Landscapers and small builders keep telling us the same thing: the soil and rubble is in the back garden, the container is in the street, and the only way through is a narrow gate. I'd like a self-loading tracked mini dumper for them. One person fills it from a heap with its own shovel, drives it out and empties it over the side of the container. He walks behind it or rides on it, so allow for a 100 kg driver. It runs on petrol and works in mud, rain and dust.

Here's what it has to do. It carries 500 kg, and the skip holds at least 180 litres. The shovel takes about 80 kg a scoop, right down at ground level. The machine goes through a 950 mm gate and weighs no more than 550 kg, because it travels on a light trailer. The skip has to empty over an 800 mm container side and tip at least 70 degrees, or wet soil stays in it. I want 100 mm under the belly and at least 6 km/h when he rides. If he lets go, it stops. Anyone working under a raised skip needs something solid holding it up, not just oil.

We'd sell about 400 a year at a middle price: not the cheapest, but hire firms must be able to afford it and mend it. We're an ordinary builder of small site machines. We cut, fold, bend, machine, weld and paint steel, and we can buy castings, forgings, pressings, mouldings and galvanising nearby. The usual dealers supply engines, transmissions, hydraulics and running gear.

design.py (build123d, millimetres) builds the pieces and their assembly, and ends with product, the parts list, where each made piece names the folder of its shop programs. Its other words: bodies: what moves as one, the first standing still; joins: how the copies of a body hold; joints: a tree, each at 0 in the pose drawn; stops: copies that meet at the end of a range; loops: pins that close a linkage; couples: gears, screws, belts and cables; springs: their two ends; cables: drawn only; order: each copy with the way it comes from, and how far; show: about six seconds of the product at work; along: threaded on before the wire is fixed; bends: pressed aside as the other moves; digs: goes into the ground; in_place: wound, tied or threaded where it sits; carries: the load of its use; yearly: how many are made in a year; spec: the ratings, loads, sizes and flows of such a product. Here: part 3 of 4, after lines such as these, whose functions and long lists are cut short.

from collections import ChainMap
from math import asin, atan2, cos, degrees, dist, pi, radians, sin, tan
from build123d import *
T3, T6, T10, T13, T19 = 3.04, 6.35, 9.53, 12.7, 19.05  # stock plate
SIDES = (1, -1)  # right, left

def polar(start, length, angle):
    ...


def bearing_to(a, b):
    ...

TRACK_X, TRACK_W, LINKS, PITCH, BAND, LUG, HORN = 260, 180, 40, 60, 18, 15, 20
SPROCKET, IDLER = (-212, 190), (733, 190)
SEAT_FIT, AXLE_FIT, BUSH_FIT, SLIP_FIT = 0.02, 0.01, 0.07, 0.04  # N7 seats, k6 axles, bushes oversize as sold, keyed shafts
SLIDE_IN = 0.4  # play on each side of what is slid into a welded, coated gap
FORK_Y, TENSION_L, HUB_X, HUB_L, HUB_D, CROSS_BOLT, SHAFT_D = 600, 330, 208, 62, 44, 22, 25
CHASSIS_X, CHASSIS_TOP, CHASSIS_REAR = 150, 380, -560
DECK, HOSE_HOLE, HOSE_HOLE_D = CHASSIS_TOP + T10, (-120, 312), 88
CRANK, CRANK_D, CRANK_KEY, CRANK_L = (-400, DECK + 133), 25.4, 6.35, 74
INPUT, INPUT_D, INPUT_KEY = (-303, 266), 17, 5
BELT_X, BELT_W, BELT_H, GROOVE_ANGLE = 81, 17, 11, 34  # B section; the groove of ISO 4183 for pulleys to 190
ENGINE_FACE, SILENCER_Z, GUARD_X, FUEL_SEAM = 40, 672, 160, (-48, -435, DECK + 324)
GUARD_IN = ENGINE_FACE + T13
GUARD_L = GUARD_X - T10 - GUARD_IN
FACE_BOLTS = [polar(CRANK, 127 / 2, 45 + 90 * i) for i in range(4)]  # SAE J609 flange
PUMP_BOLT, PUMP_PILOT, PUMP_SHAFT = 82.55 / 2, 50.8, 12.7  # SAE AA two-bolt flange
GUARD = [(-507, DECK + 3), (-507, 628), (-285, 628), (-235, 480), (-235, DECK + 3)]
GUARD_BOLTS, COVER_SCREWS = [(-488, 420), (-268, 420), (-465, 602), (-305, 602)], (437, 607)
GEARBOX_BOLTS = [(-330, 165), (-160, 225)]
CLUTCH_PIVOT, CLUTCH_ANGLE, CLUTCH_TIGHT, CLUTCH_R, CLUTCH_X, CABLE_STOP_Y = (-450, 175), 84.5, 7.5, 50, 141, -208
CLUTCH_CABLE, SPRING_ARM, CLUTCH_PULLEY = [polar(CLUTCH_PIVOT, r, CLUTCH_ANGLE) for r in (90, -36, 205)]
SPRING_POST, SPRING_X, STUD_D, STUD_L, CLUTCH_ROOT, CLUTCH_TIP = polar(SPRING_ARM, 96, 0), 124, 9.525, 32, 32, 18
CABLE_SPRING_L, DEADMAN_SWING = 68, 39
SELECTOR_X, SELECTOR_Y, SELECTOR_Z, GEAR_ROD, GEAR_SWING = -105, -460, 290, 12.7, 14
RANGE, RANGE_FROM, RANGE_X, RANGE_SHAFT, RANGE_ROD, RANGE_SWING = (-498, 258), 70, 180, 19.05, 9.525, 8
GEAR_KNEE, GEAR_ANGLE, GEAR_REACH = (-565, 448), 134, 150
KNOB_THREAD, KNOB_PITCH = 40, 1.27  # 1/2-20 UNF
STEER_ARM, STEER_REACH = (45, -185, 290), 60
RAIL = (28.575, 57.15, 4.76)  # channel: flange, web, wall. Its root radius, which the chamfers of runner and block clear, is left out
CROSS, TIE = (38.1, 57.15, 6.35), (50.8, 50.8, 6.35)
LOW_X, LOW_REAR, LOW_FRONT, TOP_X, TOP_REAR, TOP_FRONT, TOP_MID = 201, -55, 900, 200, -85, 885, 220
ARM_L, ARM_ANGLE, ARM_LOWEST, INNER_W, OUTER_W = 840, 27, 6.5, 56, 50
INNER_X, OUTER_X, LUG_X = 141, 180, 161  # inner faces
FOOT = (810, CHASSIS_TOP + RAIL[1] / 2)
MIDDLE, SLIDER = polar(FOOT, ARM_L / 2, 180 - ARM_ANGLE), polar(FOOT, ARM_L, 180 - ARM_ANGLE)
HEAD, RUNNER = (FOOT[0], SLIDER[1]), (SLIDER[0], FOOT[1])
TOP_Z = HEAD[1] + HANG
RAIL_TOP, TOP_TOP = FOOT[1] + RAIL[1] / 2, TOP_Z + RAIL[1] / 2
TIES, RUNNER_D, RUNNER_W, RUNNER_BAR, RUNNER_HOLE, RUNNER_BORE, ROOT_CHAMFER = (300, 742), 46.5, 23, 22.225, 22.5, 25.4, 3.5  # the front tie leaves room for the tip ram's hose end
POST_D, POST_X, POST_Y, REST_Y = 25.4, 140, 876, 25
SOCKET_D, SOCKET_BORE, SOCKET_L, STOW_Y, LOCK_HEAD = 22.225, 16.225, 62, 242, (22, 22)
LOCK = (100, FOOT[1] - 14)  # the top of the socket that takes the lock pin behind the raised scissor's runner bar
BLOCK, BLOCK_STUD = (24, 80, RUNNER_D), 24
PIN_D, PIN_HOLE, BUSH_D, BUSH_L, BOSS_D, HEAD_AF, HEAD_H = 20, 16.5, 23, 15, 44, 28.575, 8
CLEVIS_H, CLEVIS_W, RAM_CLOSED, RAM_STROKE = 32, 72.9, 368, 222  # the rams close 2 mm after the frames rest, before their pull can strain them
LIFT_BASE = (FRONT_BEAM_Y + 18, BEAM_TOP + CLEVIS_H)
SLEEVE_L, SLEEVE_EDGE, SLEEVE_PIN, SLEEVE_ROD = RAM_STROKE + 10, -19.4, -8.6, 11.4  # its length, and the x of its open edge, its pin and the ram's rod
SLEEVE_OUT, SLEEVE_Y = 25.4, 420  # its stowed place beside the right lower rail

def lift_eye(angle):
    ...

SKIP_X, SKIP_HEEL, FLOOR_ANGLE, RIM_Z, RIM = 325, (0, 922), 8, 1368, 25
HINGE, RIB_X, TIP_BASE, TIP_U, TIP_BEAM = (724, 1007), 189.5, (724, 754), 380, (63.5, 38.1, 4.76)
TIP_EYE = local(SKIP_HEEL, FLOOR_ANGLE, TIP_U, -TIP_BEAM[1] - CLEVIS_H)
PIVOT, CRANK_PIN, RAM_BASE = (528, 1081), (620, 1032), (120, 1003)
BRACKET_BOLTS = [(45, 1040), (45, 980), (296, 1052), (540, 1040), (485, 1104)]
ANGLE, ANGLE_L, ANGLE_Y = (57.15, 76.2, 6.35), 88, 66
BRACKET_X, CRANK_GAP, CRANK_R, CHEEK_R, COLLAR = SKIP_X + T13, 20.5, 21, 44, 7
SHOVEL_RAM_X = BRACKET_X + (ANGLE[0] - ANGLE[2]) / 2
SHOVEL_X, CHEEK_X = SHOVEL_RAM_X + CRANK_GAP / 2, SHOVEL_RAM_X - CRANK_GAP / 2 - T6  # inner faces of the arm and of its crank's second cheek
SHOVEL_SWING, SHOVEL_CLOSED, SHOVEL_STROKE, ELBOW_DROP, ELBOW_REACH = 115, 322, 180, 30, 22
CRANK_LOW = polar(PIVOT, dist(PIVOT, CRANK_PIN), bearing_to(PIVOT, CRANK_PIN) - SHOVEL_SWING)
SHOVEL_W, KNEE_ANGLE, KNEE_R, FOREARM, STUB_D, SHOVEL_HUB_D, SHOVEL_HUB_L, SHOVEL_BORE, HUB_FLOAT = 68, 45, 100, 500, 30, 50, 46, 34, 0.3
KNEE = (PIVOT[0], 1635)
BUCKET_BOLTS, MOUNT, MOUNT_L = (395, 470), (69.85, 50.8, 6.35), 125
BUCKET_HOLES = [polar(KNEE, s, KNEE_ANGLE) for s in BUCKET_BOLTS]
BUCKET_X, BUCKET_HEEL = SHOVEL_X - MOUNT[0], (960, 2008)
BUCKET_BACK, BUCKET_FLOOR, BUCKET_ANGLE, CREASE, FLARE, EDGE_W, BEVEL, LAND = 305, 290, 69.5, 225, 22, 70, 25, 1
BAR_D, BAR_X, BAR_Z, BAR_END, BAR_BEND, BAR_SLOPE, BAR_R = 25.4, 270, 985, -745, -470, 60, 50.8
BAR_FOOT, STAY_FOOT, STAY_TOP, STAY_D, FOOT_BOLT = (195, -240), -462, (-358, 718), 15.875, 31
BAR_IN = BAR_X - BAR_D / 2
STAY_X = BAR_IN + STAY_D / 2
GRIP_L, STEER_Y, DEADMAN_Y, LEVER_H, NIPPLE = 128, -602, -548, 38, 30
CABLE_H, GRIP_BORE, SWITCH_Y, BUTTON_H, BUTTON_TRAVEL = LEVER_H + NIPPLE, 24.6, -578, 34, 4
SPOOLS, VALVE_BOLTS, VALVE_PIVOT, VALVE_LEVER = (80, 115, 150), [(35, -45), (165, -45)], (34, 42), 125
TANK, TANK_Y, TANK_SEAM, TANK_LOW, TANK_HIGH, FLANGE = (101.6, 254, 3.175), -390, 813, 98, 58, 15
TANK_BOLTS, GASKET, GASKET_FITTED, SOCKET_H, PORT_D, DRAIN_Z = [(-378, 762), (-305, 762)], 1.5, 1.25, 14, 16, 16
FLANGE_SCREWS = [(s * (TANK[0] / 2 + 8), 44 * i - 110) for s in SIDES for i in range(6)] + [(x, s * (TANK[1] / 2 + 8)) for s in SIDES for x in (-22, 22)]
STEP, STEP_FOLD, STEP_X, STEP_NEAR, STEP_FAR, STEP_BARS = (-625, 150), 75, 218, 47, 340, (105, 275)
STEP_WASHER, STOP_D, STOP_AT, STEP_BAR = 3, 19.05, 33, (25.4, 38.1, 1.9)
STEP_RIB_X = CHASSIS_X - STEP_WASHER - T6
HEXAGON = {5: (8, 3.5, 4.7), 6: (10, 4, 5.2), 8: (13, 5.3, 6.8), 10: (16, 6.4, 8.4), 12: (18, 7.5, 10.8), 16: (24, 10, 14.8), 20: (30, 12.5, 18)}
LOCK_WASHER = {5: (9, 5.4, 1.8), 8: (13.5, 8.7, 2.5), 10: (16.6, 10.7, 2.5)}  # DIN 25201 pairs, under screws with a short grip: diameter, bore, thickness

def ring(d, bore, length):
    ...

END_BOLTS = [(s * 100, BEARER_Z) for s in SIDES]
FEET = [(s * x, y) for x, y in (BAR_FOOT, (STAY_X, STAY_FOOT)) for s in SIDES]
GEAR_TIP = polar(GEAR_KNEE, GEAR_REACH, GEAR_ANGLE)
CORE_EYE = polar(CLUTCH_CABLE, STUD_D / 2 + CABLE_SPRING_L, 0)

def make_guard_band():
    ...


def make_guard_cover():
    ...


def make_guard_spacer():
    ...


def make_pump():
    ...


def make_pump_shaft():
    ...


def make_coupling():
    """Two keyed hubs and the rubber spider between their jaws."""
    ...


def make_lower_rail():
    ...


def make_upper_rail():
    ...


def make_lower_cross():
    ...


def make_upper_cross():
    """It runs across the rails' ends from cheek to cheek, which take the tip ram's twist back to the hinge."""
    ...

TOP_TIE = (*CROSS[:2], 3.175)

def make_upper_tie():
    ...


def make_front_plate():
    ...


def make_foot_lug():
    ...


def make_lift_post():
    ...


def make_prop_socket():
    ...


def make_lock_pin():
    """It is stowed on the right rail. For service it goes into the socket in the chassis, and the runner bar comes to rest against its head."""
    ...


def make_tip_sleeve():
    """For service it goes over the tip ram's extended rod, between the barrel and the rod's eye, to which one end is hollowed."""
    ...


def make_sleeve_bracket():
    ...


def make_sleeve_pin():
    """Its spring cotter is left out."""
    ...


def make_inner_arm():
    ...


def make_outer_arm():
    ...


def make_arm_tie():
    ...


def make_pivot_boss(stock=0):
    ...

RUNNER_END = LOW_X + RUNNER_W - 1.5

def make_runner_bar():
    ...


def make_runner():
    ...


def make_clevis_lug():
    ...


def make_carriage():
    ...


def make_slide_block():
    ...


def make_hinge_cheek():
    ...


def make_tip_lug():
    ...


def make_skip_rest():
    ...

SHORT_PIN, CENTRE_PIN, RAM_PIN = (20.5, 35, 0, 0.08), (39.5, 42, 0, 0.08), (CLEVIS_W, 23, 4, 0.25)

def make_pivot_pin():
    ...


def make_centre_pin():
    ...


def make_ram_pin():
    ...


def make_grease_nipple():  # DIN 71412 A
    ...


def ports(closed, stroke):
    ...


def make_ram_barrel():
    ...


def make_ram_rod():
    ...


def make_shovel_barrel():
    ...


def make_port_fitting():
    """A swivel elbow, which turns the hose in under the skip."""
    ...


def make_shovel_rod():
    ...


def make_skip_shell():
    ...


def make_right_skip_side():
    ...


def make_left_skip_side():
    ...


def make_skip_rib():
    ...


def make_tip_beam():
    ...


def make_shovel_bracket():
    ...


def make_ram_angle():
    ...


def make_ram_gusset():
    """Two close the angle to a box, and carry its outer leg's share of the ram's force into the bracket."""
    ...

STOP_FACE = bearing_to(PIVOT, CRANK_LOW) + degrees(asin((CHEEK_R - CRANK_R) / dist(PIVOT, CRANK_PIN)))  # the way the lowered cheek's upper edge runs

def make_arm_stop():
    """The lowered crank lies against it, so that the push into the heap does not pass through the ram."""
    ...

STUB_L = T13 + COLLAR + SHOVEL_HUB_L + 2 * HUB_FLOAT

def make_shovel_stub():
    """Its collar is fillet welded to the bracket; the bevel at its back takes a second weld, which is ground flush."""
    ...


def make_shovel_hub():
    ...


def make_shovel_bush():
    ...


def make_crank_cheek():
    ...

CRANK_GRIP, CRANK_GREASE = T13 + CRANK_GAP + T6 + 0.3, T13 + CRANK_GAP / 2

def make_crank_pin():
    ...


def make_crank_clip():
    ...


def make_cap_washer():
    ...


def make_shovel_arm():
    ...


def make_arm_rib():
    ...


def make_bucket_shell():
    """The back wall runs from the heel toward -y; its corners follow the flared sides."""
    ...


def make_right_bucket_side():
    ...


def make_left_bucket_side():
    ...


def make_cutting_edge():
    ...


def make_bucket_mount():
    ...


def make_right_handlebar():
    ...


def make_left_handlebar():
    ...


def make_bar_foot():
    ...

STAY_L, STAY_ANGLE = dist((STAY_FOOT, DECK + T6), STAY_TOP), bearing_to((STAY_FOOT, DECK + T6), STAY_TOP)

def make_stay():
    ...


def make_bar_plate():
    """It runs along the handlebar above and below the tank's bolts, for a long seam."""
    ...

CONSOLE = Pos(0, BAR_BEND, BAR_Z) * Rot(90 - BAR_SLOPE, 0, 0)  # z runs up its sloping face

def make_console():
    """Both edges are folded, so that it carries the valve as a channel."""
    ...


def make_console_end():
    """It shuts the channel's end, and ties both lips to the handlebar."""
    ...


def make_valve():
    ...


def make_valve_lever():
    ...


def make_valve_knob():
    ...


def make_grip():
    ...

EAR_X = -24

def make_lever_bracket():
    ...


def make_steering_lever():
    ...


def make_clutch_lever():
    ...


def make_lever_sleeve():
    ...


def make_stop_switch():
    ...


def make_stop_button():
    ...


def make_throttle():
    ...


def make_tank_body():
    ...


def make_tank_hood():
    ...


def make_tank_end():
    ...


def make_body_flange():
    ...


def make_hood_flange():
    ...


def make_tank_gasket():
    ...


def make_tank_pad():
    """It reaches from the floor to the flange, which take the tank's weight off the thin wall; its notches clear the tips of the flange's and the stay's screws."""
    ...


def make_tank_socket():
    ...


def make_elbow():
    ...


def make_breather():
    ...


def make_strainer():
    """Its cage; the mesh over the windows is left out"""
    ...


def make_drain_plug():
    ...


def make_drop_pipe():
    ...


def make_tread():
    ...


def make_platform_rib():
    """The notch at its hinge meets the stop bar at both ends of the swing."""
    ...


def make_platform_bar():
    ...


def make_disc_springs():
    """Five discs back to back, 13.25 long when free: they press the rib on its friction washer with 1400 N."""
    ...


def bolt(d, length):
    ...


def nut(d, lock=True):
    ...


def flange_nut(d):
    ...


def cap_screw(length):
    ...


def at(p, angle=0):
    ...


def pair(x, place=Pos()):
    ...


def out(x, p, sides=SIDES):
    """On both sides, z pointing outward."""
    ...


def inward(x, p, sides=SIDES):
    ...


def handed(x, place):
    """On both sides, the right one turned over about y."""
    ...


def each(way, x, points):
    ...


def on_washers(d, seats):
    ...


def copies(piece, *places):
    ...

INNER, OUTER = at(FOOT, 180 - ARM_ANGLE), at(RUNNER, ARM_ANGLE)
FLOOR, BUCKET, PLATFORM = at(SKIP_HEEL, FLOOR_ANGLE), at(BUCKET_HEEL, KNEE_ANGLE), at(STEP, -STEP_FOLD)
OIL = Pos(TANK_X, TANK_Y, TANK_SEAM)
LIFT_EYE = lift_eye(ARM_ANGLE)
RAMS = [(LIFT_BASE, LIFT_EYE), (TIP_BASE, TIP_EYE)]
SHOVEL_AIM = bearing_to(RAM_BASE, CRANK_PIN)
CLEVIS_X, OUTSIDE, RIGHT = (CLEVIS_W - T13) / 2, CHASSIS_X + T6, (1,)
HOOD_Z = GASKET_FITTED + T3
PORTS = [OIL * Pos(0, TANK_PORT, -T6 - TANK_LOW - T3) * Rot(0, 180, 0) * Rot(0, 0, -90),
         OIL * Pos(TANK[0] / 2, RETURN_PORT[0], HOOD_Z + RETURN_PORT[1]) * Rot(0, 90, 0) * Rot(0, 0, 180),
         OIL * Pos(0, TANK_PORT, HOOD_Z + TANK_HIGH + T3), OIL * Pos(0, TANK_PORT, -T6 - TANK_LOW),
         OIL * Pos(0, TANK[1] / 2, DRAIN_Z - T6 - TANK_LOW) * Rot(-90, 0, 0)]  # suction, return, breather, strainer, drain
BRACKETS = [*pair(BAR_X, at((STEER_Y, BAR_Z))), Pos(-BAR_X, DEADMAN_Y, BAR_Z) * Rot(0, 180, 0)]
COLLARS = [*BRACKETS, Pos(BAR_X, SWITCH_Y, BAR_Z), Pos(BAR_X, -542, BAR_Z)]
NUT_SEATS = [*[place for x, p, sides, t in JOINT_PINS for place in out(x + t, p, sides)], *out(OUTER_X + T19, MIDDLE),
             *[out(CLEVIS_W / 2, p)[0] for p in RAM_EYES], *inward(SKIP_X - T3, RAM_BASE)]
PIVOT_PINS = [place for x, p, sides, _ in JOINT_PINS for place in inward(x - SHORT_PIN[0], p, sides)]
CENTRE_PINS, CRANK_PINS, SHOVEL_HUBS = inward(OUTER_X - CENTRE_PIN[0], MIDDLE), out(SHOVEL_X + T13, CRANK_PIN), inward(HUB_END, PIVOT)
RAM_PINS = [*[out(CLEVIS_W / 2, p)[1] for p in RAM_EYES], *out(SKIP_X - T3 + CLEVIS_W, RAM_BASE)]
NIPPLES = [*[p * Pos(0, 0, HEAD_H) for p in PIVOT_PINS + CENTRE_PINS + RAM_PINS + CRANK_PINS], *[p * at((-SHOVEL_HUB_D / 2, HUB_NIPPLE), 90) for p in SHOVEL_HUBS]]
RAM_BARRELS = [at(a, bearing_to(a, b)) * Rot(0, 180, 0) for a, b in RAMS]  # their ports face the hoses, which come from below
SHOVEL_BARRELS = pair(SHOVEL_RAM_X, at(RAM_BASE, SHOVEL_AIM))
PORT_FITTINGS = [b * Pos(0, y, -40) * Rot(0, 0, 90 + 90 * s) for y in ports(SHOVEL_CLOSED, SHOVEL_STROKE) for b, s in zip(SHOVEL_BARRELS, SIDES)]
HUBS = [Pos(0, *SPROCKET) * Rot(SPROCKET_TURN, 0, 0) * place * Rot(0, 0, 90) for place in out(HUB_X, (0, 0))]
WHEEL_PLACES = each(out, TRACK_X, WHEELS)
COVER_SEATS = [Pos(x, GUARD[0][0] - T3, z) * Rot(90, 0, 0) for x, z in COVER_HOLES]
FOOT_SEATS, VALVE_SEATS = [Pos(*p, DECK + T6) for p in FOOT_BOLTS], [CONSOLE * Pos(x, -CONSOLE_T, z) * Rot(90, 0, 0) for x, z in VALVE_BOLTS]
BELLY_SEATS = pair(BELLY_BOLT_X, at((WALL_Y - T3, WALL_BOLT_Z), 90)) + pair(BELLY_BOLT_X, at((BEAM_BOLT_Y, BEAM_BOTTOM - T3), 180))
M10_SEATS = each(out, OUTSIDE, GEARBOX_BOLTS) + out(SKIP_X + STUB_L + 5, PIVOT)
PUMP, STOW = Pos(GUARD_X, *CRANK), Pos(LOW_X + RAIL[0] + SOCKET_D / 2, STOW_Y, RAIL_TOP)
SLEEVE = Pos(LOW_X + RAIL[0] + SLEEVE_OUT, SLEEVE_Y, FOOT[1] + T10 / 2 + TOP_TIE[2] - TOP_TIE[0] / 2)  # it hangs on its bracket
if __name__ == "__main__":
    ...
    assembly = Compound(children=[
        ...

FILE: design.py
        *copies(make_guard_band(), Pos(GUARD_X - T10 - (GUARD_L - 2) / 2)),  # Guard band
        *copies(make_guard_cover(), Pos(0, GUARD[0][0] - T3 / 2)),  # Guard cover
        *copies(bolt(5, 10), on_washers(5, COVER_SEATS)),  # Cover screw
        *copies(make_guard_spacer(), [out(GUARD_IN + GUARD_L / 2, p)[0] for p in GUARD_BOLTS]),  # Guard spacer
        *copies(bolt(8, 120), [out(GUARD_X, p)[0] for p in GUARD_BOLTS]),  # Guard bolt

        *copies(make_pump(), PUMP),  # Pump
        *copies(make_pump_shaft(), PUMP),  # Pump shaft
        *copies(make_coupling(), Pos()),  # Coupling
        *copies(make_lower_rail(), handed(LOW_X + RAIL[0], at((LOW_REAR, FOOT[1])))),  # Lower rail
        *copies(make_lower_cross(), at((LOW_FRONT - CROSS[0] / 2, FOOT[1]))),  # Lower cross
        *copies(make_front_plate(), at((LOW_FRONT + T6 / 2, FOOT[1]))),  # Front plate
        *copies(make_foot_lug(), pair(LUG_X + T10 / 2, at(FOOT))),  # Foot lug
        *copies(make_lift_post(), pair(POST_X, at((POST_Y, RAIL_TOP)))),  # Lift post
        *copies(make_prop_socket(), STOW * Pos(0, 0, -SOCKET_L), Pos(CHASSIS_X - SOCKET_D / 2, LOCK[0], LOCK[1] - SOCKET_L)),  # Prop socket
        *copies(make_lock_pin(), STOW),  # Lock pin
        *copies(make_sleeve_bracket(), Pos(LOW_X + RAIL[0], SLEEVE_Y, FOOT[1])),  # Sleeve bracket
        *copies(make_tip_sleeve(), SLEEVE),  # Tip sleeve
        *copies(make_sleeve_pin(), SLEEVE * Pos(SLEEVE_PIN, 0, TOP_TIE[0] / 2)),  # Sleeve pin
        *copies(make_inner_arm(), pair(INNER_X + T19 / 2, INNER)),  # Inner arm
        *copies(make_arm_tie(), [INNER * Pos(0, s) for s in TIES]),  # Arm tie
        *copies(make_outer_arm(), pair(OUTER_X + T19 / 2, OUTER)),  # Outer arm
        *copies(make_pivot_boss(), out(INNER_X + T19, MIDDLE), out(OUTER_X, HINGE), inward(CHASSIS_X - 0.7, CLUTCH_PIVOT, RIGHT)),  # Pivot boss
        *copies(ring(BUSH_D + BUSH_FIT, PIN_D, BUSH_L), each(out, INNER_X + 2, [FOOT, MIDDLE, SLIDER]), out(INNER_X + T19 + 2, MIDDLE), each(out, OUTER_X + 2, [HEAD, HINGE]), inward(CHASSIS_X - 2.7, CLUTCH_PIVOT, RIGHT)),  # Bush
        *copies(make_runner_bar(), inward(RUNNER_END, RUNNER, RIGHT)),  # Runner bar
        *copies(make_runner(), out(LOW_X - 0.5, RUNNER)),  # Runner
        *copies(ring(RUNNER_BORE + BUSH_FIT, RUNNER_BAR + 0.1, 19.05), out(LOW_X + 1.5, RUNNER)),  # Runner bush
        *copies(make_clevis_lug(), pair(CLEVIS_X, at(LIFT_BASE)), pair(CLEVIS_X, at(LIFT_EYE, 180 - ARM_ANGLE)), pair(CLEVIS_X, at(TIP_EYE, 180 + FLOOR_ANGLE))),  # Clevis lug

        *copies(make_carriage(), pair(LUG_X + T10 / 2, at(SLIDER))),  # Carriage
        *copies(make_slide_block(), handed(LUG_X + T10 + BLOCK[0] / 2, at((SLIDER[0], TOP_Z)))),  # Slide block
        *copies(make_upper_rail(), handed(TOP_X, at((TOP_REAR, TOP_Z)))),  # Upper rail
        *copies(make_upper_cross(), at((TOP_FRONT - CROSS[0] / 2, TOP_Z))),  # Upper cross
        *copies(make_upper_tie(), at((TOP_MID, TOP_Z))),  # Upper tie
        *copies(make_hinge_cheek(), pair(TOP_X + T10 / 2)),  # Hinge cheek
        *copies(make_tip_lug(), pair(CLEVIS_X)),  # Tip lug
        *copies(make_skip_rest(), pair(TOP_X - RAIL[0] / 2, at((REST_Y, TOP_TOP)))),  # Skip rest
        *copies(make_pivot_pin(), PIVOT_PINS),  # Pivot pin
        *copies(make_centre_pin(), CENTRE_PINS),  # Centre pin
        *copies(make_ram_pin(), RAM_PINS),  # Ram pin

        *copies(flange_nut(16), NUT_SEATS),  # Pin nut
        *copies(make_grease_nipple(), NIPPLES),  # Grease nipple
        *copies(make_ram_barrel(), RAM_BARRELS),  # Ram barrel
        *copies(make_ram_rod(), [at(b, bearing_to(a, b)) for a, b in RAMS]),  # Ram rod
        *copies(make_skip_shell(), Pos()),  # Skip shell
        *copies(make_right_skip_side(), Pos(SKIP_X)),  # Right skip side
        *copies(make_left_skip_side(), Pos(-SKIP_X)),  # Left skip side
        *copies(make_skip_rib(), pair(RIB_X)),  # Skip rib
        *copies(make_tip_beam(), FLOOR * Pos(0, TIP_U, -TIP_BEAM[1] / 2)),  # Tip beam
        *copies(make_shovel_bracket(), pair(SKIP_X + T13 / 2)),  # Shovel bracket
        *copies(make_ram_angle(), handed(BRACKET_X + ANGLE[0], at((ANGLE_Y, RAM_BASE[1])))),  # Ram angle
        *copies(make_ram_gusset(), *[handed(BRACKET_X, at((ANGLE_Y + ANGLE[2], RAM_BASE[1] + s * (ANGLE_L - T6) / 2))) for s in SIDES]),  # Ram gusset
        *copies(make_arm_stop(), pair(BRACKET_X + T19 / 2, at(PIVOT, STOP_FACE))),  # Arm stop
        *copies(make_shovel_stub(), out(SKIP_X, PIVOT)),  # Shovel stub
        *copies(make_shovel_hub(), SHOVEL_HUBS),  # Shovel hub
        *copies(make_shovel_bush(), SHOVEL_HUBS),  # Shovel bush
        *copies(make_cap_washer(), out(SKIP_X + STUB_L, PIVOT)),  # Cap washer
        *copies(make_shovel_arm(), pair(SHOVEL_X + T13 / 2)),  # Shovel arm
        *copies(make_arm_rib(), pair(SHOVEL_X + T13 + 12.7 / 2)),  # Arm rib
        *copies(make_crank_cheek(), pair(CHEEK_X + T6 / 2)),  # Crank cheek
        *copies(make_crank_pin(), CRANK_PINS),  # Crank pin
        *copies(make_crank_clip(), [p * Pos(0, 0, -CRANK_GRIP - 1.25) for p in CRANK_PINS]),  # Crank clip
        *copies(make_shovel_barrel(), SHOVEL_BARRELS),  # Shovel barrel
        *copies(make_port_fitting(), PORT_FITTINGS),  # Port fitting
        *copies(make_shovel_rod(), pair(SHOVEL_RAM_X, at(CRANK_PIN, SHOVEL_AIM))),  # Shovel rod
        *copies(make_bucket_shell(), BUCKET),  # Bucket shell
        *copies(make_right_bucket_side(), Pos(BUCKET_X) * BUCKET),  # Right bucket side
        *copies(make_left_bucket_side(), Pos(-BUCKET_X) * BUCKET),  # Left bucket side
        *copies(make_cutting_edge(), BUCKET * Rot(BUCKET_ANGLE, 0, 0) * Pos(0, BUCKET_FLOOR + 12, T3)),  # Cutting edge
        *copies(make_bucket_mount(), handed(BUCKET_X + MOUNT[0] / 2, at(polar(KNEE, sum(BUCKET_BOLTS) / 2, KNEE_ANGLE), KNEE_ANGLE))),  # Bucket mount
        *copies(bolt(12, 35), each(out, SHOVEL_X + T13, BUCKET_HOLES)),  # Bucket bolt
        *copies(make_right_handlebar(), Pos()),  # Right handlebar
        *copies(make_left_handlebar(), Pos()),  # Left handlebar
        *copies(make_bar_foot(), [Pos(*p, DECK + T6 / 2) for p in FEET]),  # Bar foot
        *copies(make_stay(), pair(STAY_X, at((STAY_FOOT, DECK + T6), STAY_ANGLE - 90))),  # Stay
        *copies(make_bar_plate(), pair(BAR_IN - T10 / 2)),  # Bar plate
        *copies(make_console(), Pos()),  # Console
        *copies(make_console_end(), pair(BAR_IN - T3 / 2)),  # Console end
        *copies(make_valve(), CONSOLE),  # Valve
        *copies(make_valve_lever(), [CONSOLE * Pos(x, *VALVE_PIVOT) for x in SPOOLS]),  # Valve lever
        *copies(make_valve_knob(), [CONSOLE * Pos(x, *VALVE_PIVOT) * Pos(0, 0, VALVE_LEVER) for x in SPOOLS]),  # Valve knob
        *copies(make_grip(), pair(BAR_X, at((BAR_END, BAR_Z), -90))),  # Grip
        *copies(make_lever_bracket(), BRACKETS),  # Lever bracket
        *copies(make_steering_lever(), [b * Pos(0, 0, -LEVER_H) for b in BRACKETS[:2]]),  # Steering lever
        *copies(make_clutch_lever(), BRACKETS[2] * Pos(0, 0, -LEVER_H)),  # Clutch lever
        *copies(make_lever_sleeve(), BRACKETS[2] * Pos(0, 0, -LEVER_H)),  # Lever sleeve
        *copies(make_stop_switch(), COLLARS[3]),  # Stop switch
        *copies(make_stop_button(), COLLARS[3] * Pos(0, -9, BUTTON_H) * Rot(90, 0, 0)),  # Stop button
        *copies(make_throttle(), COLLARS[4]),  # Throttle
        *copies(make_tank_body(), OIL * Pos(0, 0, -T6 - TANK_LOW / 2)),  # Tank body
        *copies(make_tank_hood(), OIL * Pos(0, 0, HOOD_Z + TANK_HIGH / 2)),  # Tank hood
        *copies(make_tank_end(), [OIL * Pos(0, 0, z) for z in (-T6 - TANK_LOW - T3 / 2, HOOD_Z + TANK_HIGH + T3 / 2)]),  # Tank end
        *copies(make_body_flange(), OIL * Pos(0, 0, -T6 / 2)),  # Body flange
        *copies(make_tank_gasket(), OIL * Pos(0, 0, GASKET_FITTED / 2)),  # Tank gasket
        *copies(make_hood_flange(), OIL * Pos(0, 0, HOOD_Z - T3 / 2)),  # Hood flange
        *copies(cap_screw(12), [OIL * Pos(*p, HOOD_Z) for p in FLANGE_SCREWS]),  # Flange screw
        *copies(cap_screw(16), [c * Pos(EAR_X, 0, 8) for c in COLLARS]),  # Collar screw
        *copies(make_tank_pad(), Pos(BAR_IN - T10 - T13 / 2)),  # Tank pad
        *copies(make_tank_socket(), PORTS),  # Tank socket
        *copies(make_elbow(), [p * Pos(0, 0, SOCKET_H) for p in PORTS[:2]]),  # Elbow
        *copies(make_breather(), PORTS[2] * Pos(0, 0, SOCKET_H)),  # Breather
        *copies(make_strainer(), PORTS[3] * Pos(0, 0, SOCKET_H)),  # Strainer
        *copies(make_drain_plug(), PORTS[4] * Pos(0, 0, SOCKET_H)),  # Drain plug
        *copies(make_drop_pipe(), Pos(PORTS[1].position) * Pos(-1)),  # Drop pipe
        *copies(make_tread(), PLATFORM),  # Tread
        *copies(make_platform_rib(), pair(STEP_RIB_X + T6 / 2, PLATFORM)),  # Platform rib
        *copies(make_platform_bar(), [PLATFORM * Pos(0, -y, -T3 - STEP_BAR[1] / 2) for y in STEP_BARS]),  # Platform bar
        *copies(ring(37, 21, STEP_WASHER), inward(CHASSIS_X, STEP)),  # Friction washer
        *copies(make_disc_springs(), inward(STEP_RIB_X, STEP)),  # Disc springs
        *copies(bolt(10, 25), on_washers(10, M10_SEATS)),  # Bolt M10
        *copies(bolt(10, 30), each(out, BRACKET_X, BRACKET_BOLTS)),  # Bracket bolt
        *copies(nut(10), [h * at((HUB_D / 2, CROSS_BOLT), -90) for h in HUBS], each(inward, SKIP_X - T3, BRACKET_BOLTS)),  # Nut M10
        *copies(bolt(6, 16), [Pos(x, LOW_REAR - T6, z) * Rot(90, 0, 0) for x, z in END_BOLTS]),  # Bolt M6
        *copies(bolt(8, 20), [out(BAR_IN, p)[0] for p in TANK_BOLTS], [PUMP * out(10, (0, s * PUMP_BOLT))[0] for s in SIDES], on_washers(8, VALVE_SEATS)),  # Bolt M8x20
        *copies(bolt(8, 16), on_washers(8, FOOT_SEATS)),  # Bolt M8x16
        *copies(bolt(8, 16), on_washers(8, BELLY_SEATS)),  # Belly bolt
        *copies(ring(*LOCK_WASHER[5]), COVER_SEATS),  # Lock washer M5
        *copies(ring(*LOCK_WASHER[8]), FOOT_SEATS, VALVE_SEATS, BELLY_SEATS),  # Lock washer M8
        *copies(ring(*LOCK_WASHER[10]), M10_SEATS),  # Lock washer M10
        *copies(bolt(8, 25), out(BAR_IN + STAY_D, STAY_TOP), [out(GUARD_IN, p)[0] for p in FACE_BOLTS]),  # Bolt M8x25
    ])


# ---- The product

def n(name, first=1, last=None, step=1):
    """The copies first to last of a piece."""
    return [f"{name}-{i}" for i in range(first, (last or first) + 1, step)]


def two(name, first=1):
    return n(name, first, first + 1)


def ones(*names):
    return [f"{name}-1" for name in names]


def pin_ends(first, last=None):
    """The nuts of shoulder pins, and their grease nipples."""
    return n("Pin nut", first, last) + n("Grease nipple", first, last)


def piece(name, **words):
    return {name: {**words, **{key: table[name] for key, table in (("threads", THREADS), ("grams", GRAMS)) if name in table}}}


def made(material, finish, *names):
    return ChainMap(*[piece(name, folder=name.lower().replace(" ", "_"), material=material, finish=finish) for name in names])


def unit(sold_as, **finishes):
    return ChainMap(*[piece(name.replace("_", " "), bought=sold_as, finish=finish) for name, finish in finishes.items()])


def joined(how, *pairs):
    """Each pair is two lists of copies; the shorter one repeats."""
    return [[a[i % len(a)], b[i % len(b)], how] for a, b in pairs for i in range(max(len(a), len(b)))]


def hinge(name, on, p, x=0, **more):
    return {"name": name, "type": "hinge", "on": on, "moves": name, "at": [x, *p], "axis": [1, 0, 0], **more}


def way(angle):
    return [0, *polar((0, 0), 1, angle)]


def ram(name, on, base, eye, x=0, **more):
    return [hinge(f"{name} barrel", on, base, x),
            {"name": name, "type": "slide", "on": f"{name} barrel", "moves": name, "at": [x, *eye], "axis": way(bearing_to(base, eye)), **more}]


def put(copies, source=(0, 0, 1), travel=100):
    return [{"put": copies, "from": list(source), "travel": travel}]


def led(copies, *moves):
    return [{"put": copies, "path": [list(move) for move in moves]}]


def from_sides(copies, travel=60, sense=1):
    """Right and left copies in turn, from outside or (sense -1) from inside."""
    return [step for i, s in enumerate(SIDES) if copies[i::2] for step in put(copies[i::2], (s * sense, 0, 0), travel)]


def group(name, first, *steps):
    return [{"group": name, "steps": [{"put": first}, *[step for some in steps for step in some]]}]


def pinned(pins, first, travel=60, sense=-1, via=None):
    """Shoulder pins and their nipples from inside (sense 1: outside), their nuts from the other side; first is the first nut's number."""
    last = first + len(pins) - 1
    way_in = [step for pin, s in zip(pins, 2 * SIDES) for step in led([pin], (s * sense * travel, 0, 0), via)] if via else from_sides(pins, travel, sense)
    return way_in + from_sides(n("Pin nut", first, last), 31, -sense) + from_sides(n("Grease nipple", first, last), 12, sense)


def line(d, *points, finish="black rubber"):
    """A hose or cable through points of the frame, or (body, point)."""
    return {"d": d, "finish": finish, "through": [[p[0], list(p[1])] if isinstance(p[0], str) else ["frame", list(p)] for p in points]}


def spot(place, *p):
    return tuple((place * Pos(*p)).position)


def ram_port(i, end):
    """Straight into a port of the lift (0) or tip (1) cylinder."""
    return [(("lift barrel", "tip barrel")[i], spot(RAM_BARRELS[i], 0, ports(RAM_CLOSED, RAM_STROKE)[end], -45 - lead)) for lead in (35, 0)]


def work_hose(k, *onward):
    """From the valve, in the bundle down the right side and in through the chassis; no bend is under three diameters."""
    x, h, (a, b) = SPOOLS[k // 2], (-10, -44)[k % 2], polar((0, 0), 25, 60 * k)
    return line(22, spot(CONSOLE, x, 92, h), spot(CONSOLE, x + 18, 130, h - 18), spot(CONSOLE, x + 55, 165, h - 65), (255 + a / 2, -225 + b, 915 + a), (298 + a, -195 + b, 810), (310 + a, -180 + b, 660),
                (284 + a, -170 + b, 510), (210 + a / 3, -135 + b, 375 + a / 2), (153, HOSE_HOLE[0] + b, HOSE_HOLE[1] + a), (110, -68 + b, 280 + a), *onward)


def deadman_cable(aside, *onward):
    return line(6, ("clutch lever", (-BAR_X, DEADMAN_Y, BAR_Z + CABLE_H)), (-BAR_X, DEADMAN_Y + 42, BAR_Z + CABLE_H), (aside - BAR_X, -435, 985), (aside - BAR_X, -255, 670), (aside - 130, -165, 430), *onward)


def up_the_scissor(k):
    """The tip cylinder's hoses leave it early; the shovel's pass onto the skip near its hinge."""
    x = 50 + 22 * (k - 2)
    return [(x, 50, 245), (x, 380, 270), (x, 545, 250), (x, 620, 315), *[("inner arms", (x, *p)) for p in ((605, 420), (515, 480), (475, 575))],
            *[("outer arms", (x, *p)) for p in ((520, 665), (620, 720))], ("upper frame", (x, 655, 810)), ("skip", (x + 8, 605, 885)), ("skip", (186, 485 + 26 * (k - 4), 912))][:{2: 2, 3: 7}.get(k)]


def shovel_port(s, end):
    """Straight into a shovel cylinder's elbow."""
    return [(f"{SIDE_NAME[s]} shovel barrel", spot(PORT_FITTINGS[2 * end + (s < 0)], ELBOW_REACH + lead, 0, -ELBOW_DROP)) for lead in (30, 0)]

CROSSING = [(s * x, apart, z) for s in SIDES for x, apart, z in ((250, 166, 922), (RIB_X, 150, 900), (70, 120, 898))[::s]]  # under the skip's ribs, behind the tip cylinder
BLACK, BLUE, ZINC, RUBBER, PLASTIC = "#303236 paint", "#0a3fe0 paint", "zinc steel", "black rubber", "black plastic"
SIDE_NAME = {1: "right", -1: "left"}
FRONT, REAR, DOWN, FROM_RIGHT, FROM_LEFT = (0, 1, 0), (0, -1, 0), (0, 0, -1), (1, 0, 0), (-1, 0, 0)
LIFT_NOW, TIP_NOW, SHOVEL_NOW = dist(*RAMS[0]), dist(*RAMS[1]), dist(RAM_BASE, CRANK_PIN)
LIFT_RANGE = [dist(LIFT_BASE, lift_eye(ARM_LOWEST)) - LIFT_NOW, RAM_CLOSED + RAM_STROKE - LIFT_NOW]
TIP_RANGE = [0, RAM_CLOSED + RAM_STROKE - TIP_NOW]
SHOVEL_RANGE = [dist(RAM_BASE, CRANK_LOW) - SHOVEL_NOW, SHOVEL_CLOSED + SHOVEL_STROKE - SHOVEL_NOW]
ENGINE, GEARBOX = "petrol engine 302 cm3, 7.4 kW at 3600 rpm, recoil start, 25.4 keyed shaft", "transaxle gearbox, 3 + 1 speeds in a high and a low range, with steering clutches and brake"
RAM = "hydraulic actuator: double-acting cylinder 50/28 x 222, 160 bar, with load-holding valve, throttled to 6 s a stroke"
SHOVEL_RAM = "hydraulic actuator: double-acting cylinder 40/20 x 180, 160 bar, with load-holding valve"
PAYLOAD, SHOVEL_LOAD, DRIVER, OIL_BAR = 4900, 800, 1000, 160  # newtons, and the relief valve's setting


def push(bore):
    return OIL_BAR / 10 * pi * bore ** 2 / 4


def thread(d, pitch, start, end, male=False):
    return {"male": male, "d": d, "pitch": pitch, "from": list(start), "to": list(end)}

THREADS = {
    "Engine": [thread(8, 1.25, (ENGINE_FACE, *b), (ENGINE_FACE - 25, *b)) for b in FACE_BOLTS],
    "Gearbox": [thread(10, 1.5, (s * (CHASSIS_X - SLIDE_IN), *b), (s * 125, *b)) for b in GEARBOX_BOLTS for s in SIDES],
    "Selector": [thread(5, 0.8, (0, -15, GEAR_ROD / 2), (0, -15, 14))],
    "Gear lever": [thread(GEAR_ROD, KNOB_PITCH, (0, *GEAR_TIP), (0, *polar(GEAR_TIP, -KNOB_THREAD - 5, GEAR_ANGLE)), True)],
    "Gear knob": [thread(GEAR_ROD, KNOB_PITCH, (0, 0, -KNOB_THREAD), (0, 0, 0))],
    "Valve": [thread(8, 1.25, (x, 0, z), (x, 18, z)) for x, z in VALVE_BOLTS],
    **{name: [thread(d, pitch, (0, 0, 0), (0, 0, HEXAGON[d][2] + 0.3 * d))] for name, d, pitch in (("Pin nut", 16, 2), ("Nut M12", 12, 1.75))},
    "Tank socket": [thread(18, 1.5, (0, 0, SOCKET_H), (0, 0, 0))],
    **{name: [thread(18, 1.5, (0, 0, 0), (0, 0, -10), True)] for name in ("Elbow", "Breather", "Strainer", "Drain plug")},
    "Shovel barrel": [thread(18, 1.5, (0, y, -40), (0, y, -26), True) for y in ports(SHOVEL_CLOSED, SHOVEL_STROKE)],
    "Port fitting": [thread(18, 1.5, (0, 0, 14), (0, 0, 0))],
    "Grease nipple": [thread(6, 1, (0, 0, 0), (0, 0, -5.5), True)],
    "Cable adjuster": [thread(10, 1.5, (0, 0, 0), (0, 0, -40), True)],
    **{name: [thread(5, 0.8, (EAR_X, 0, -1), (EAR_X, 0, -8))] for name in ("Lever bracket", "Stop switch", "Throttle")},
    **{name: [thread(16, 2, (0, 0, -journal - shank), (0, 0, -journal - max(3, relief)), True)] for name, (journal, shank, relief, _) in (("Pivot pin", SHORT_PIN), ("Centre pin", CENTRE_PIN), ("Ram pin", RAM_PIN))},
}
GRAMS = {"Engine": 19000, "Engine shroud": 3000, "Fuel tank": 5000, "Silencer": 2000, "Gearbox": 32000, "Track": 22200, "Valve": 5500, "Pump": 1200}

product = {
    "name": "Tracked mini dumper with scissor lift and self-loading shovel",
    "yearly": 400,
    "pieces": {
        **made("structural steel S355", BLACK, "Chassis side", "Rear beam", "Front beam", "Beam cap", "Inner track plate", "Outer track plate", "Rear bearer", "Front bearer", "Deck", "Deck gusset", "Foot gusset",
               "Stop bar", "Stud", "Spring post", "Wheel", "Idler fork", "Sprocket hub", "Clutch arm", "Clutch axle", "Lower rail", "Upper rail", "Lower cross", "Upper cross", "Upper tie", "Foot lug",
               "Lift post", "Sleeve bracket", "Inner arm", "Outer arm", "Arm tie", "Pivot boss", "Runner bar", "Clevis lug", "Carriage", "Hinge cheek", "Tip lug", "Skip rest", "Shovel bracket",
               "Ram angle", "Ram gusset", "Arm stop", "Shovel stub", "Shovel hub", "Shovel arm", "Crank cheek", "Right bucket side", "Left bucket side", "Bucket mount", "Platform rib"),
        **made("wear steel 450 HB", BLACK, "Cutting edge", "Sprocket"),
        **made("mild steel S235", BLACK, "End plate", "Front plate", "Guard hoop", "Fender", "Prop socket", "Cable stop", "Engine plate", "Guard plate", "Guard band", "Arm rib", "Bucket shell",
               "Right handlebar", "Left handlebar", "Bar foot", "Stay", "Bar plate", "Console", "Console end", "Tank body", "Tank hood", "Tank end", "Body flange", "Hood flange",
               "Tank pad", "Tank socket", "Drop pipe", "Tread", "Platform bar", "Rear wall", "Rear box", "Belly plate", "Belt keeper", "Guard cover"),
        **made("structural steel S355", BLUE, "Skip shell", "Right skip side", "Left skip side", "Skip rib", "Tip beam"),
        **made("alloy steel 42CrMo4", ZINC, "Pivot pin", "Centre pin", "Ram pin", "Crank pin", "Lock pin"),
        **made("steel C45", ZINC, "Wheel axle", "Runner", "Engine pulley", "Gearbox pulley", "Clutch pulley", "Cap washer"),
        **made("structural steel S355", ZINC, "Tip sleeve", "Gear lever", "Range shaft", "Range lever"),
        **made("mild steel S235", ZINC, "Guard spacer", "Nut bar"),
        **made("stainless steel 304", "stainless steel", "Clutch spring", "Cable spring"),
        **made("acetal (POM)", PLASTIC, "Slide block"),
        **made("rubber NBR", RUBBER, "Tank gasket"),
        **unit(ENGINE, Engine="aluminium", Engine_shroud=PLASTIC, Fuel_tank="black paint", Silencer="blackened steel", Crankshaft="steel"),
        **unit(GEARBOX, Gearbox="black paint", Input_shaft="steel", Output_shaft="steel", Selector="steel", Steering_arm=ZINC, Brake_arm=ZINC),
        **unit("hydraulic gear pump 3.2 cm3, 160 bar, SAE AA flange", Pump="aluminium", Pump_shaft="steel"),
        **unit("three-spool open-centre hydraulic valve with relief valve, 40 l/min", Valve="#a9a49a paint", Valve_lever=ZINC, Valve_knob=PLASTIC),
        **unit(RAM, Ram_barrel=BLACK, Ram_rod="chrome"),
        **unit(SHOVEL_RAM, Shovel_barrel=BLACK, Shovel_rod="chrome", Port_fitting="brass"),
        **unit("handlebar cable lever for 25.4 tube", Lever_bracket=PLASTIC, Steering_lever="chrome", Clutch_lever="black paint", Lever_sleeve="#d8281c plastic"),
        **unit("engine stop switch for 25.4 tube", Stop_switch=PLASTIC, Stop_button="#d8281c plastic"),
        **unit("throttle control for 25.4 tube", Throttle=ZINC),
        **unit("rubber track 180 x 60 x 40", Track="#4a443e rubber"),
        **unit("wrapped clutching V-belt B36, aramid cords", Belt=RUBBER),
        **unit("Bowden cable's end with M10 adjuster and eye", Cable_adjuster=ZINC, Cable_core="steel"),
        **unit("rubber edge trim", Edge_trim=RUBBER),
        **piece("Circlip", bought="circlip 15 x 1 to DIN 471", finish="blackened steel", flexible=True),
        **piece("Crank clip", bought="circlip 20 x 1.2 to DIN 471", finish="blackened steel", flexible=True),
        **piece("Wheel clip", bought="circlip 20 x 1.2 to DIN 471", finish="blackened steel", flexible=True),
        **unit("stack of 5 disc springs 40 x 20.4 x 1.5 to DIN 2093, free length 13.25, 670 N/mm", Disc_springs="blackened steel"),
        **unit("grease nipple M6 to DIN 71412", Grease_nipple=ZINC),
        **unit("clevis pin 8 x 50 with head and spring cotter", Sleeve_pin=ZINC),
        **piece("Wheel seal", bought="shaft seal 20 x 47 x 7 to DIN 3760, with dust lip", finish=RUBBER, material="rubber NBR"),
        **unit("rubber grip for 25.4 tube", Grip=RUBBER),
        **unit("gear knob 1/2-20 UNF", Gear_knob=PLASTIC),
        **unit("push-on rubber cap for 9.5 rod", Range_cap=RUBBER),
        **unit("jaw coupling L090, bores 25.4 and 12.7 with keyways and set screws", Coupling="steel"),
        **piece("Lashing eye", bought="weld-on lashing eye", finish=BLACK, material="mild steel S235"),
        **unit("adjustable hydraulic elbow M18 x 1.5", Elbow="brass"),
        **unit("filler breather with dipstick M18 x 1.5", Breather=PLASTIC),
        **unit("suction strainer 125 micron, 20 l/min, M18 x 1.5", Strainer="stainless steel"),
        **unit("magnetic drain plug M18 x 1.5 with sealing ring", Drain_plug=ZINC),
        **unit("wrapped bronze bush 20 x 23 x 15", Bush="bronze"),
        **unit("wrapped bronze bush 30 x 34 x 40", Shovel_bush="bronze"),
        **unit("PTFE-lined dry bush 22.225 x 25.4 x 19.05", Runner_bush="bronze"),
        **unit("flange lock nut M16 to ISO 7043", Pin_nut=ZINC),
        **unit("flange lock nut M12 to ISO 7043", Nut_M12=ZINC),
        **{f"Lock washer M{d}": {"bought": f"wedge-locking washer pair M{d} to DIN 25201", "finish": ZINC} for d in LOCK_WASHER},
        **unit("BEARING 6204-2RS", Wheel_inner_ring="steel", Wheel_outer_ring="steel"),
        **unit("BEARING 6202-2RS", Clutch_inner_ring="steel", Clutch_outer_ring="steel"),
        **{name: {"bought": size} for name, size in {
            "Axle bolt": "ISO4017 M12x140", "Bucket bolt": "ISO4017 M12x35", "Idler bolt": "ISO4017 M12x150", "Cross bolt": "ISO4017 M10x60", "Bolt M10": "ISO4017 M10x25",
            "Engine bolt": "ISO4017 M10x45", "Bracket bolt": "ISO4017 M10x30", "Belly bolt": "ISO4017 M8x16", "Cover screw": "ISO4017 M5x10",
            "Guard bolt": "ISO4017 M8x120", "Bolt M8x25": "ISO4017 M8x25", "Bolt M8x20": "ISO4017 M8x20", "Bolt M8x16": "ISO4017 M8x16", "Bolt M6": "ISO4017 M6x16",
            "Flange screw": "ISO4762 M5x12", "Collar screw": "ISO4762 M5x16", "Lever screw": "ISO4762 M5x30",
            "Set screw": "ISO4026 M6x10", "Tension rod": f"ROD M20x{TENSION_L}", "Tension nut": "ISO4032 M20", "Nut M10": "ISO7040 M10", "Friction washer": "NYLON M20"}.items()},
    },
    "bodies": {
        "frame": ["Chassis side-1"],
        "inner arms": two("Inner arm") + two("Arm tie") + two("Pivot boss") + n("Bush", 1, 8) + two("Clevis lug", 3) + ["Ram pin-2"] + pin_ends(15),
        "outer arms": two("Outer arm") + ones("Runner bar") + two("Bush", 9) + two("Centre pin") + pin_ends(12, 13),
        "upper frame": two("Upper rail") + ones("Upper cross", "Upper tie") + two("Hinge cheek") + two("Tip lug") + two("Skip rest") + n("Pivot pin", 5, 8) + pin_ends(5, 8)
        + ["Ram pin-3"] + pin_ends(16),
        "skip": ones("Skip shell", "Right skip side", "Left skip side", "Tip beam") + two("Skip rib") + two("Pivot boss", 3) + two("Bush", 11) + two("Clevis lug", 5) + two("Shovel bracket")
        + two("Ram angle") + n("Ram gusset", 1, 4) + two("Arm stop") + two("Shovel stub") + two("Cap washer") + two("Lock washer M10", 5) + two("Bolt M10", 5) + n("Bracket bolt", 1, 10) + n("Nut M10", 3, 12) + n("Ram pin", 4, 6) + pin_ends(17, 19),
        "shovel": two("Shovel arm") + two("Arm rib") + two("Shovel hub") + two("Shovel bush") + two("Bucket mount") + n("Bucket bolt", 1, 4) + n("Nut M12", 11, 14) + two("Crank cheek")
        + two("Crank pin") + two("Crank clip") + n("Grease nipple", 20, 23) + ones("Bucket shell", "Right bucket side", "Left bucket side", "Cutting edge"),
        **{f"{name}{part}": n(f"Ram {piece}", i) for i, name in enumerate(("lift", "tip"), 1) for part, piece in ((" barrel", "barrel"), ("", "rod"))},
        **{f"{side} {body}": members for i, side in enumerate(SIDE_NAME.values(), 1) for body, members in {
            "shovel barrel": n("Shovel barrel", i) + n("Port fitting", i, 4, 2), "shovel": n("Shovel rod", i), "runner": n("Runner", i) + n("Runner bush", i),
            "steering lever": n("Steering lever", i), "steering arm": n("Steering arm", i),
            "carriage": n("Carriage", i) + n("Slide block", i) + n("Stud", i, 4, 2) + n("Pivot pin", 2 + i) + pin_ends(2 + i),
            "sprocket": [f"{piece}-{i}" for piece in ("Sprocket", "Sprocket hub", "Output shaft", "Cross bolt", "Nut M10")]}.items()},
        **{f"wheel {i}": n("Wheel", i) + two("Wheel outer ring", 2 * i - 1) + two("Wheel seal", 2 * i - 1) for i in range(1, 11)},
        **{f"valve lever {i}": n("Valve lever", i) + n("Valve knob", i) for i in (1, 2, 3)},
        "engine": ones("Crankshaft", "Engine pulley", "Set screw", "Coupling", "Pump shaft"),
        "gearbox input": ones("Input shaft", "Gearbox pulley") + ["Set screw-2"],
        "gear lever": ones("Selector", "Gear lever", "Gear knob", "Lever screw"),
        "range lever": ones("Range shaft", "Range lever", "Range cap") + ["Selector-2", "Lever screw-2", "Set screw-3"],
        "brake arm": ones("Brake arm"),
        "cable core": ones("Cable core"),
        "clutch arm": ones("Clutch arm", "Clutch axle", "Clutch inner ring", "Circlip") + ["Pivot boss-5", "Bush-13"] + two("Spring post", 2),
        "clutch pulley": ones("Clutch pulley", "Clutch outer ring"),
        "clutch lever": ones("Clutch lever", "Lever sleeve"),
        "stop button": ones("Stop button"),
        "platform": ones("Tread") + two("Platform rib") + two("Platform bar"),
    },
    # The joins leave out the thread locker on those screws in tapped holes that have no lock washer
    "joins": joined(  # MIG welds
        "weld", *[(two("Chassis side"), ones(name)) for name in ("Rear beam", "Front beam", "Rear bearer", "Front bearer", "Deck", "Rear wall", "Cable stop", "Stop bar", "Guard hoop")], (ones("Rear wall", "Cable stop") + two("Deck gusset") + two("Foot gusset"), ones("Deck")),
        (two("Deck gusset") + two("Foot gusset"), two("Chassis side")), (two("Deck gusset"), ones("Guard hoop")),
        (two("Inner track plate"), ones("Rear beam")), (two("Inner track plate"), ones("Front beam")), (two("Beam cap"), ones("Rear beam")), (two("Outer track plate"), two("Beam cap")),
        (two("Outer track plate"), ones("Front beam")), (n("Lashing eye", 1, 4), two("Outer track plate")), (ones("Guard hoop"), ones("Rear bearer")), (ones("Rear box"), ones("Rear wall")), (two("Fender"), two("Chassis side")),
        (two("Fender"), ones("Guard hoop")), (["Stud-5", "Spring post-1", "Prop socket-2"], ones("Chassis side")), (two("Clevis lug"), ones("Front beam")),
        *[(two("Lower rail"), ones(name)) for name in ("Rear bearer", "Front bearer", "Lower cross", "Front plate")],
        (two("Foot lug") + two("Lift post") + ones("Front plate"), ones("Lower cross")), (ones("Prop socket", "Sleeve bracket"), ones("Lower rail")), (two("Sprocket"), two("Sprocket hub")),
        (["Pivot boss-5", "Clutch axle-1"] + two("Spring post", 2), ones("Clutch arm")), (ones("Guard band"), ones("Guard plate")), (n("Belt keeper", 1, 3), ones("Engine plate", "Engine plate", "Belly plate")),
        *[(two("Inner arm"), n("Arm tie", i)) for i in (1, 2)], (two("Pivot boss"), two("Inner arm")), (two("Clevis lug", 3), n("Arm tie", 2)), (two("Outer arm"), ones("Runner bar")),
        (n("Stud", 1, 4), two("Carriage")), *[(two("Upper rail"), ones(name)) for name in ("Upper cross", "Upper tie")], (two("Hinge cheek") + two("Skip rest"), two("Upper rail")), (two("Tip lug") + two("Hinge cheek"), ones("Upper cross")),
        (ones("Right skip side", "Left skip side", "Tip beam") + two("Skip rib"), ones("Skip shell")), (two("Skip rib") + two("Clevis lug", 5), ones("Tip beam")), (two("Pivot boss", 3), two("Skip rib")),
        (two("Ram angle") + n("Ram gusset", 1, 4) + two("Arm stop") + two("Shovel stub"), two("Shovel bracket")), (n("Ram gusset", 1, 4), two("Ram angle")),
        (two("Shovel hub") + two("Arm rib"), two("Shovel arm")), (two("Crank cheek"), two("Shovel hub")),
        (ones("Right bucket side", "Left bucket side", "Cutting edge"), ones("Bucket shell")), (two("Bucket mount"), ones("Right bucket side", "Left bucket side")),
        (two("Bar foot") + two("Bar plate") + two("Console end"), ones("Right handlebar", "Left handlebar")), (two("Console end"), ones("Console")), (two("Stay"), two("Bar foot", 3)),
        (ones("Body flange", "Tank end", "Tank pad") + ["Tank socket-5"], ones("Tank body")), (ones("Body flange"), ones("Tank pad")), (["Hood flange-1", "Tank end-2", "Tank socket-2", "Drop pipe-1"], ones("Tank hood")), (ones("Tank socket") + two("Tank socket", 3), two("Tank end")),
        (two("Platform rib"), ones("Tread")), *[(two("Platform rib"), n("Platform bar", i)) for i in (1, 2)],
    ) + joined(
        "press", (n("Wheel inner ring", 1, 20, 2) + n("Wheel inner ring", 2, 20, 2), n("Wheel axle", 1, 10)), (n("Wheel outer ring", 1, 20, 2) + n("Wheel outer ring", 2, 20, 2), n("Wheel", 1, 10)),
        (ones("Clutch inner ring", "Clutch outer ring"), ones("Clutch axle", "Clutch pulley")), (n("Bush", 1, 6), two("Inner arm")), (two("Bush", 7), two("Pivot boss")), (two("Bush", 9), two("Outer arm")),
        (n("Bush", 11, 13), n("Pivot boss", 3, 5)), (two("Shovel bush"), two("Shovel hub")), (two("Grip"), ones("Right handlebar", "Left handlebar")),
        (n("Wheel seal", 1, 20, 2) + n("Wheel seal", 2, 20, 2), n("Wheel", 1, 10)), (two("Runner bush"), two("Runner")), (ones("Range cap"), ones("Range lever")),
    ) + joined("rests", (ones("Lock pin"), ones("Prop socket")), (ones("Tip sleeve"), ones("Sleeve bracket")), (ones("Sleeve pin"), ones("Tip sleeve"))) + joined("clamp", (ones("Lever bracket", "Stop switch", "Throttle"), ones("Right handlebar")), (two("Lever bracket", 2), ones("Left handlebar"))),
    "joints": [
        hinge("inner arms", "frame", FOOT), hinge("outer arms", "inner arms", MIDDLE), hinge("upper frame", "outer arms", HEAD), hinge("skip", "upper frame", HINGE), hinge("shovel", "skip", PIVOT),
        *ram("lift", "frame", *RAMS[0], range=LIFT_RANGE, holds_by=ones("Ram barrel", "Ram rod")),
        *ram("tip", "upper frame", *RAMS[1], range=TIP_RANGE, holds_by=["Ram barrel-2", "Ram rod-2"]),
        *ram("right shovel", "skip", RAM_BASE, CRANK_PIN, SHOVEL_RAM_X, range=SHOVEL_RANGE, holds_by=ones("Shovel barrel", "Shovel rod")),
        *ram("left shovel", "skip", RAM_BASE, CRANK_PIN, -SHOVEL_RAM_X),
        *[joint for s, side in SIDE_NAME.items() for joint in (
            hinge(f"{side} carriage", "inner arms", SLIDER, s * LUG_X), hinge(f"{side} runner", "outer arms", RUNNER, s * LOW_X), hinge(f"{side} sprocket", "frame", SPROCKET, s * TRACK_X),
            hinge(f"{side} steering lever", "frame", (STEER_Y, BAR_Z - LEVER_H), s * BAR_X, range=[-22, 0], holds_by="hand"),
            hinge(f"{side} steering arm", "frame", STEER_ARM[1:], s * STEER_ARM[0], axis=[0, 0, s]))],
        *[hinge(f"wheel {i}", "frame", tuple(place.position)[1:], place.position.X) for i, place in enumerate(WHEEL_PLACES, 1)],
        # The spools' own springs centre the valve levers
        *[hinge(f"valve lever {i}", "frame", spot(CONSOLE, 0, *VALVE_PIVOT)[1:], x, range=[-15, 15], holds_by=["Valve-1", f"Valve lever-{i}"]) for i, x in enumerate(SPOOLS, 1)],
        hinge("engine", "frame", CRANK), hinge("gearbox input", "frame", INPUT),
        # The gear lever swings through five detents in a row (reverse, neutral, 1, 2, 3); the range lever has two, low and high
        hinge("gear lever", "frame", (SELECTOR_Y, SELECTOR_Z), SELECTOR_X, axis=[0, 1, 0], range=[-GEAR_SWING, GEAR_SWING], holds_by=ones("Gearbox", "Selector")),
        hinge("range lever", "frame", RANGE, RANGE_X, range=[-RANGE_SWING, RANGE_SWING], holds_by=["Gearbox-1", "Selector-2"]),
        hinge("clutch lever", "frame", (DEADMAN_Y, BAR_Z + LEVER_H), -BAR_X, range=[0, DEADMAN_SWING], holds_by="hand"),
        {"name": "cable core", "type": "slide", "on": "frame", "moves": "cable core", "at": [SPRING_X, CABLE_STOP_Y, CORE_EYE[1]], "axis": [0, 1, 0]},
        hinge("brake arm", "frame", STEER_ARM[1:], axis=[0, 0, 1]), hinge("clutch arm", "frame", CLUTCH_PIVOT, CLUTCH_X), hinge("clutch pulley", "clutch arm", CLUTCH_PULLEY, BELT_X),
        {"name": "stop button", "type": "slide", "on": "frame", "moves": "stop button", "at": [BAR_X, SWITCH_Y, BAR_Z + BUTTON_H], "axis": [0, 1, 0], "range": [0, BUTTON_TRAVEL]},
        hinge("platform", "frame", STEP, range=[0, STEP_FOLD], holds_by=ones("Friction washer", "Platform rib")),
    ],
    "stops": [{"joint": "lift", "at": LIFT_RANGE[0], "between": ones("Upper cross", "Lift post")}, {"joint": "tip", "at": 0, "between": ones("Skip rib", "Skip rest")},
              {"joint": "right shovel", "at": SHOVEL_RANGE[0], "between": ones("Crank cheek", "Arm stop")},
              *[{"joint": "platform", "at": a, "between": ones("Platform rib", "Stop bar")} for a in (0, STEP_FOLD)]],
    "loops": [
        *[{"between": ["frame", f"{side} runner"], "type": "slot", "along": [0, 1, 0], "at": [s * (LOW_X + RUNNER_W / 2), *RUNNER], "axis": [1, 0, 0]} for s, side in SIDE_NAME.items()],
        *[{"between": ["upper frame", f"{side} carriage"], "type": "slot", "along": [0, 1, 0], "at": [s * OUTER_X, SLIDER[0] + y, TOP_Z], "axis": [1, 0, 0]}
          for s, side in SIDE_NAME.items() for y in (-BLOCK_STUD, BLOCK_STUD)],
        *[{"between": [a, b], "at": [x, *p], "axis": [1, 0, 0]} for a, b, x, p in (
            ("lift", "inner arms", 0, LIFT_EYE), ("tip", "skip", 0, TIP_EYE), ("right shovel", "shovel", SHOVEL_RAM_X, CRANK_PIN), ("left shovel", "shovel", -SHOVEL_RAM_X, CRANK_PIN))],
    ],
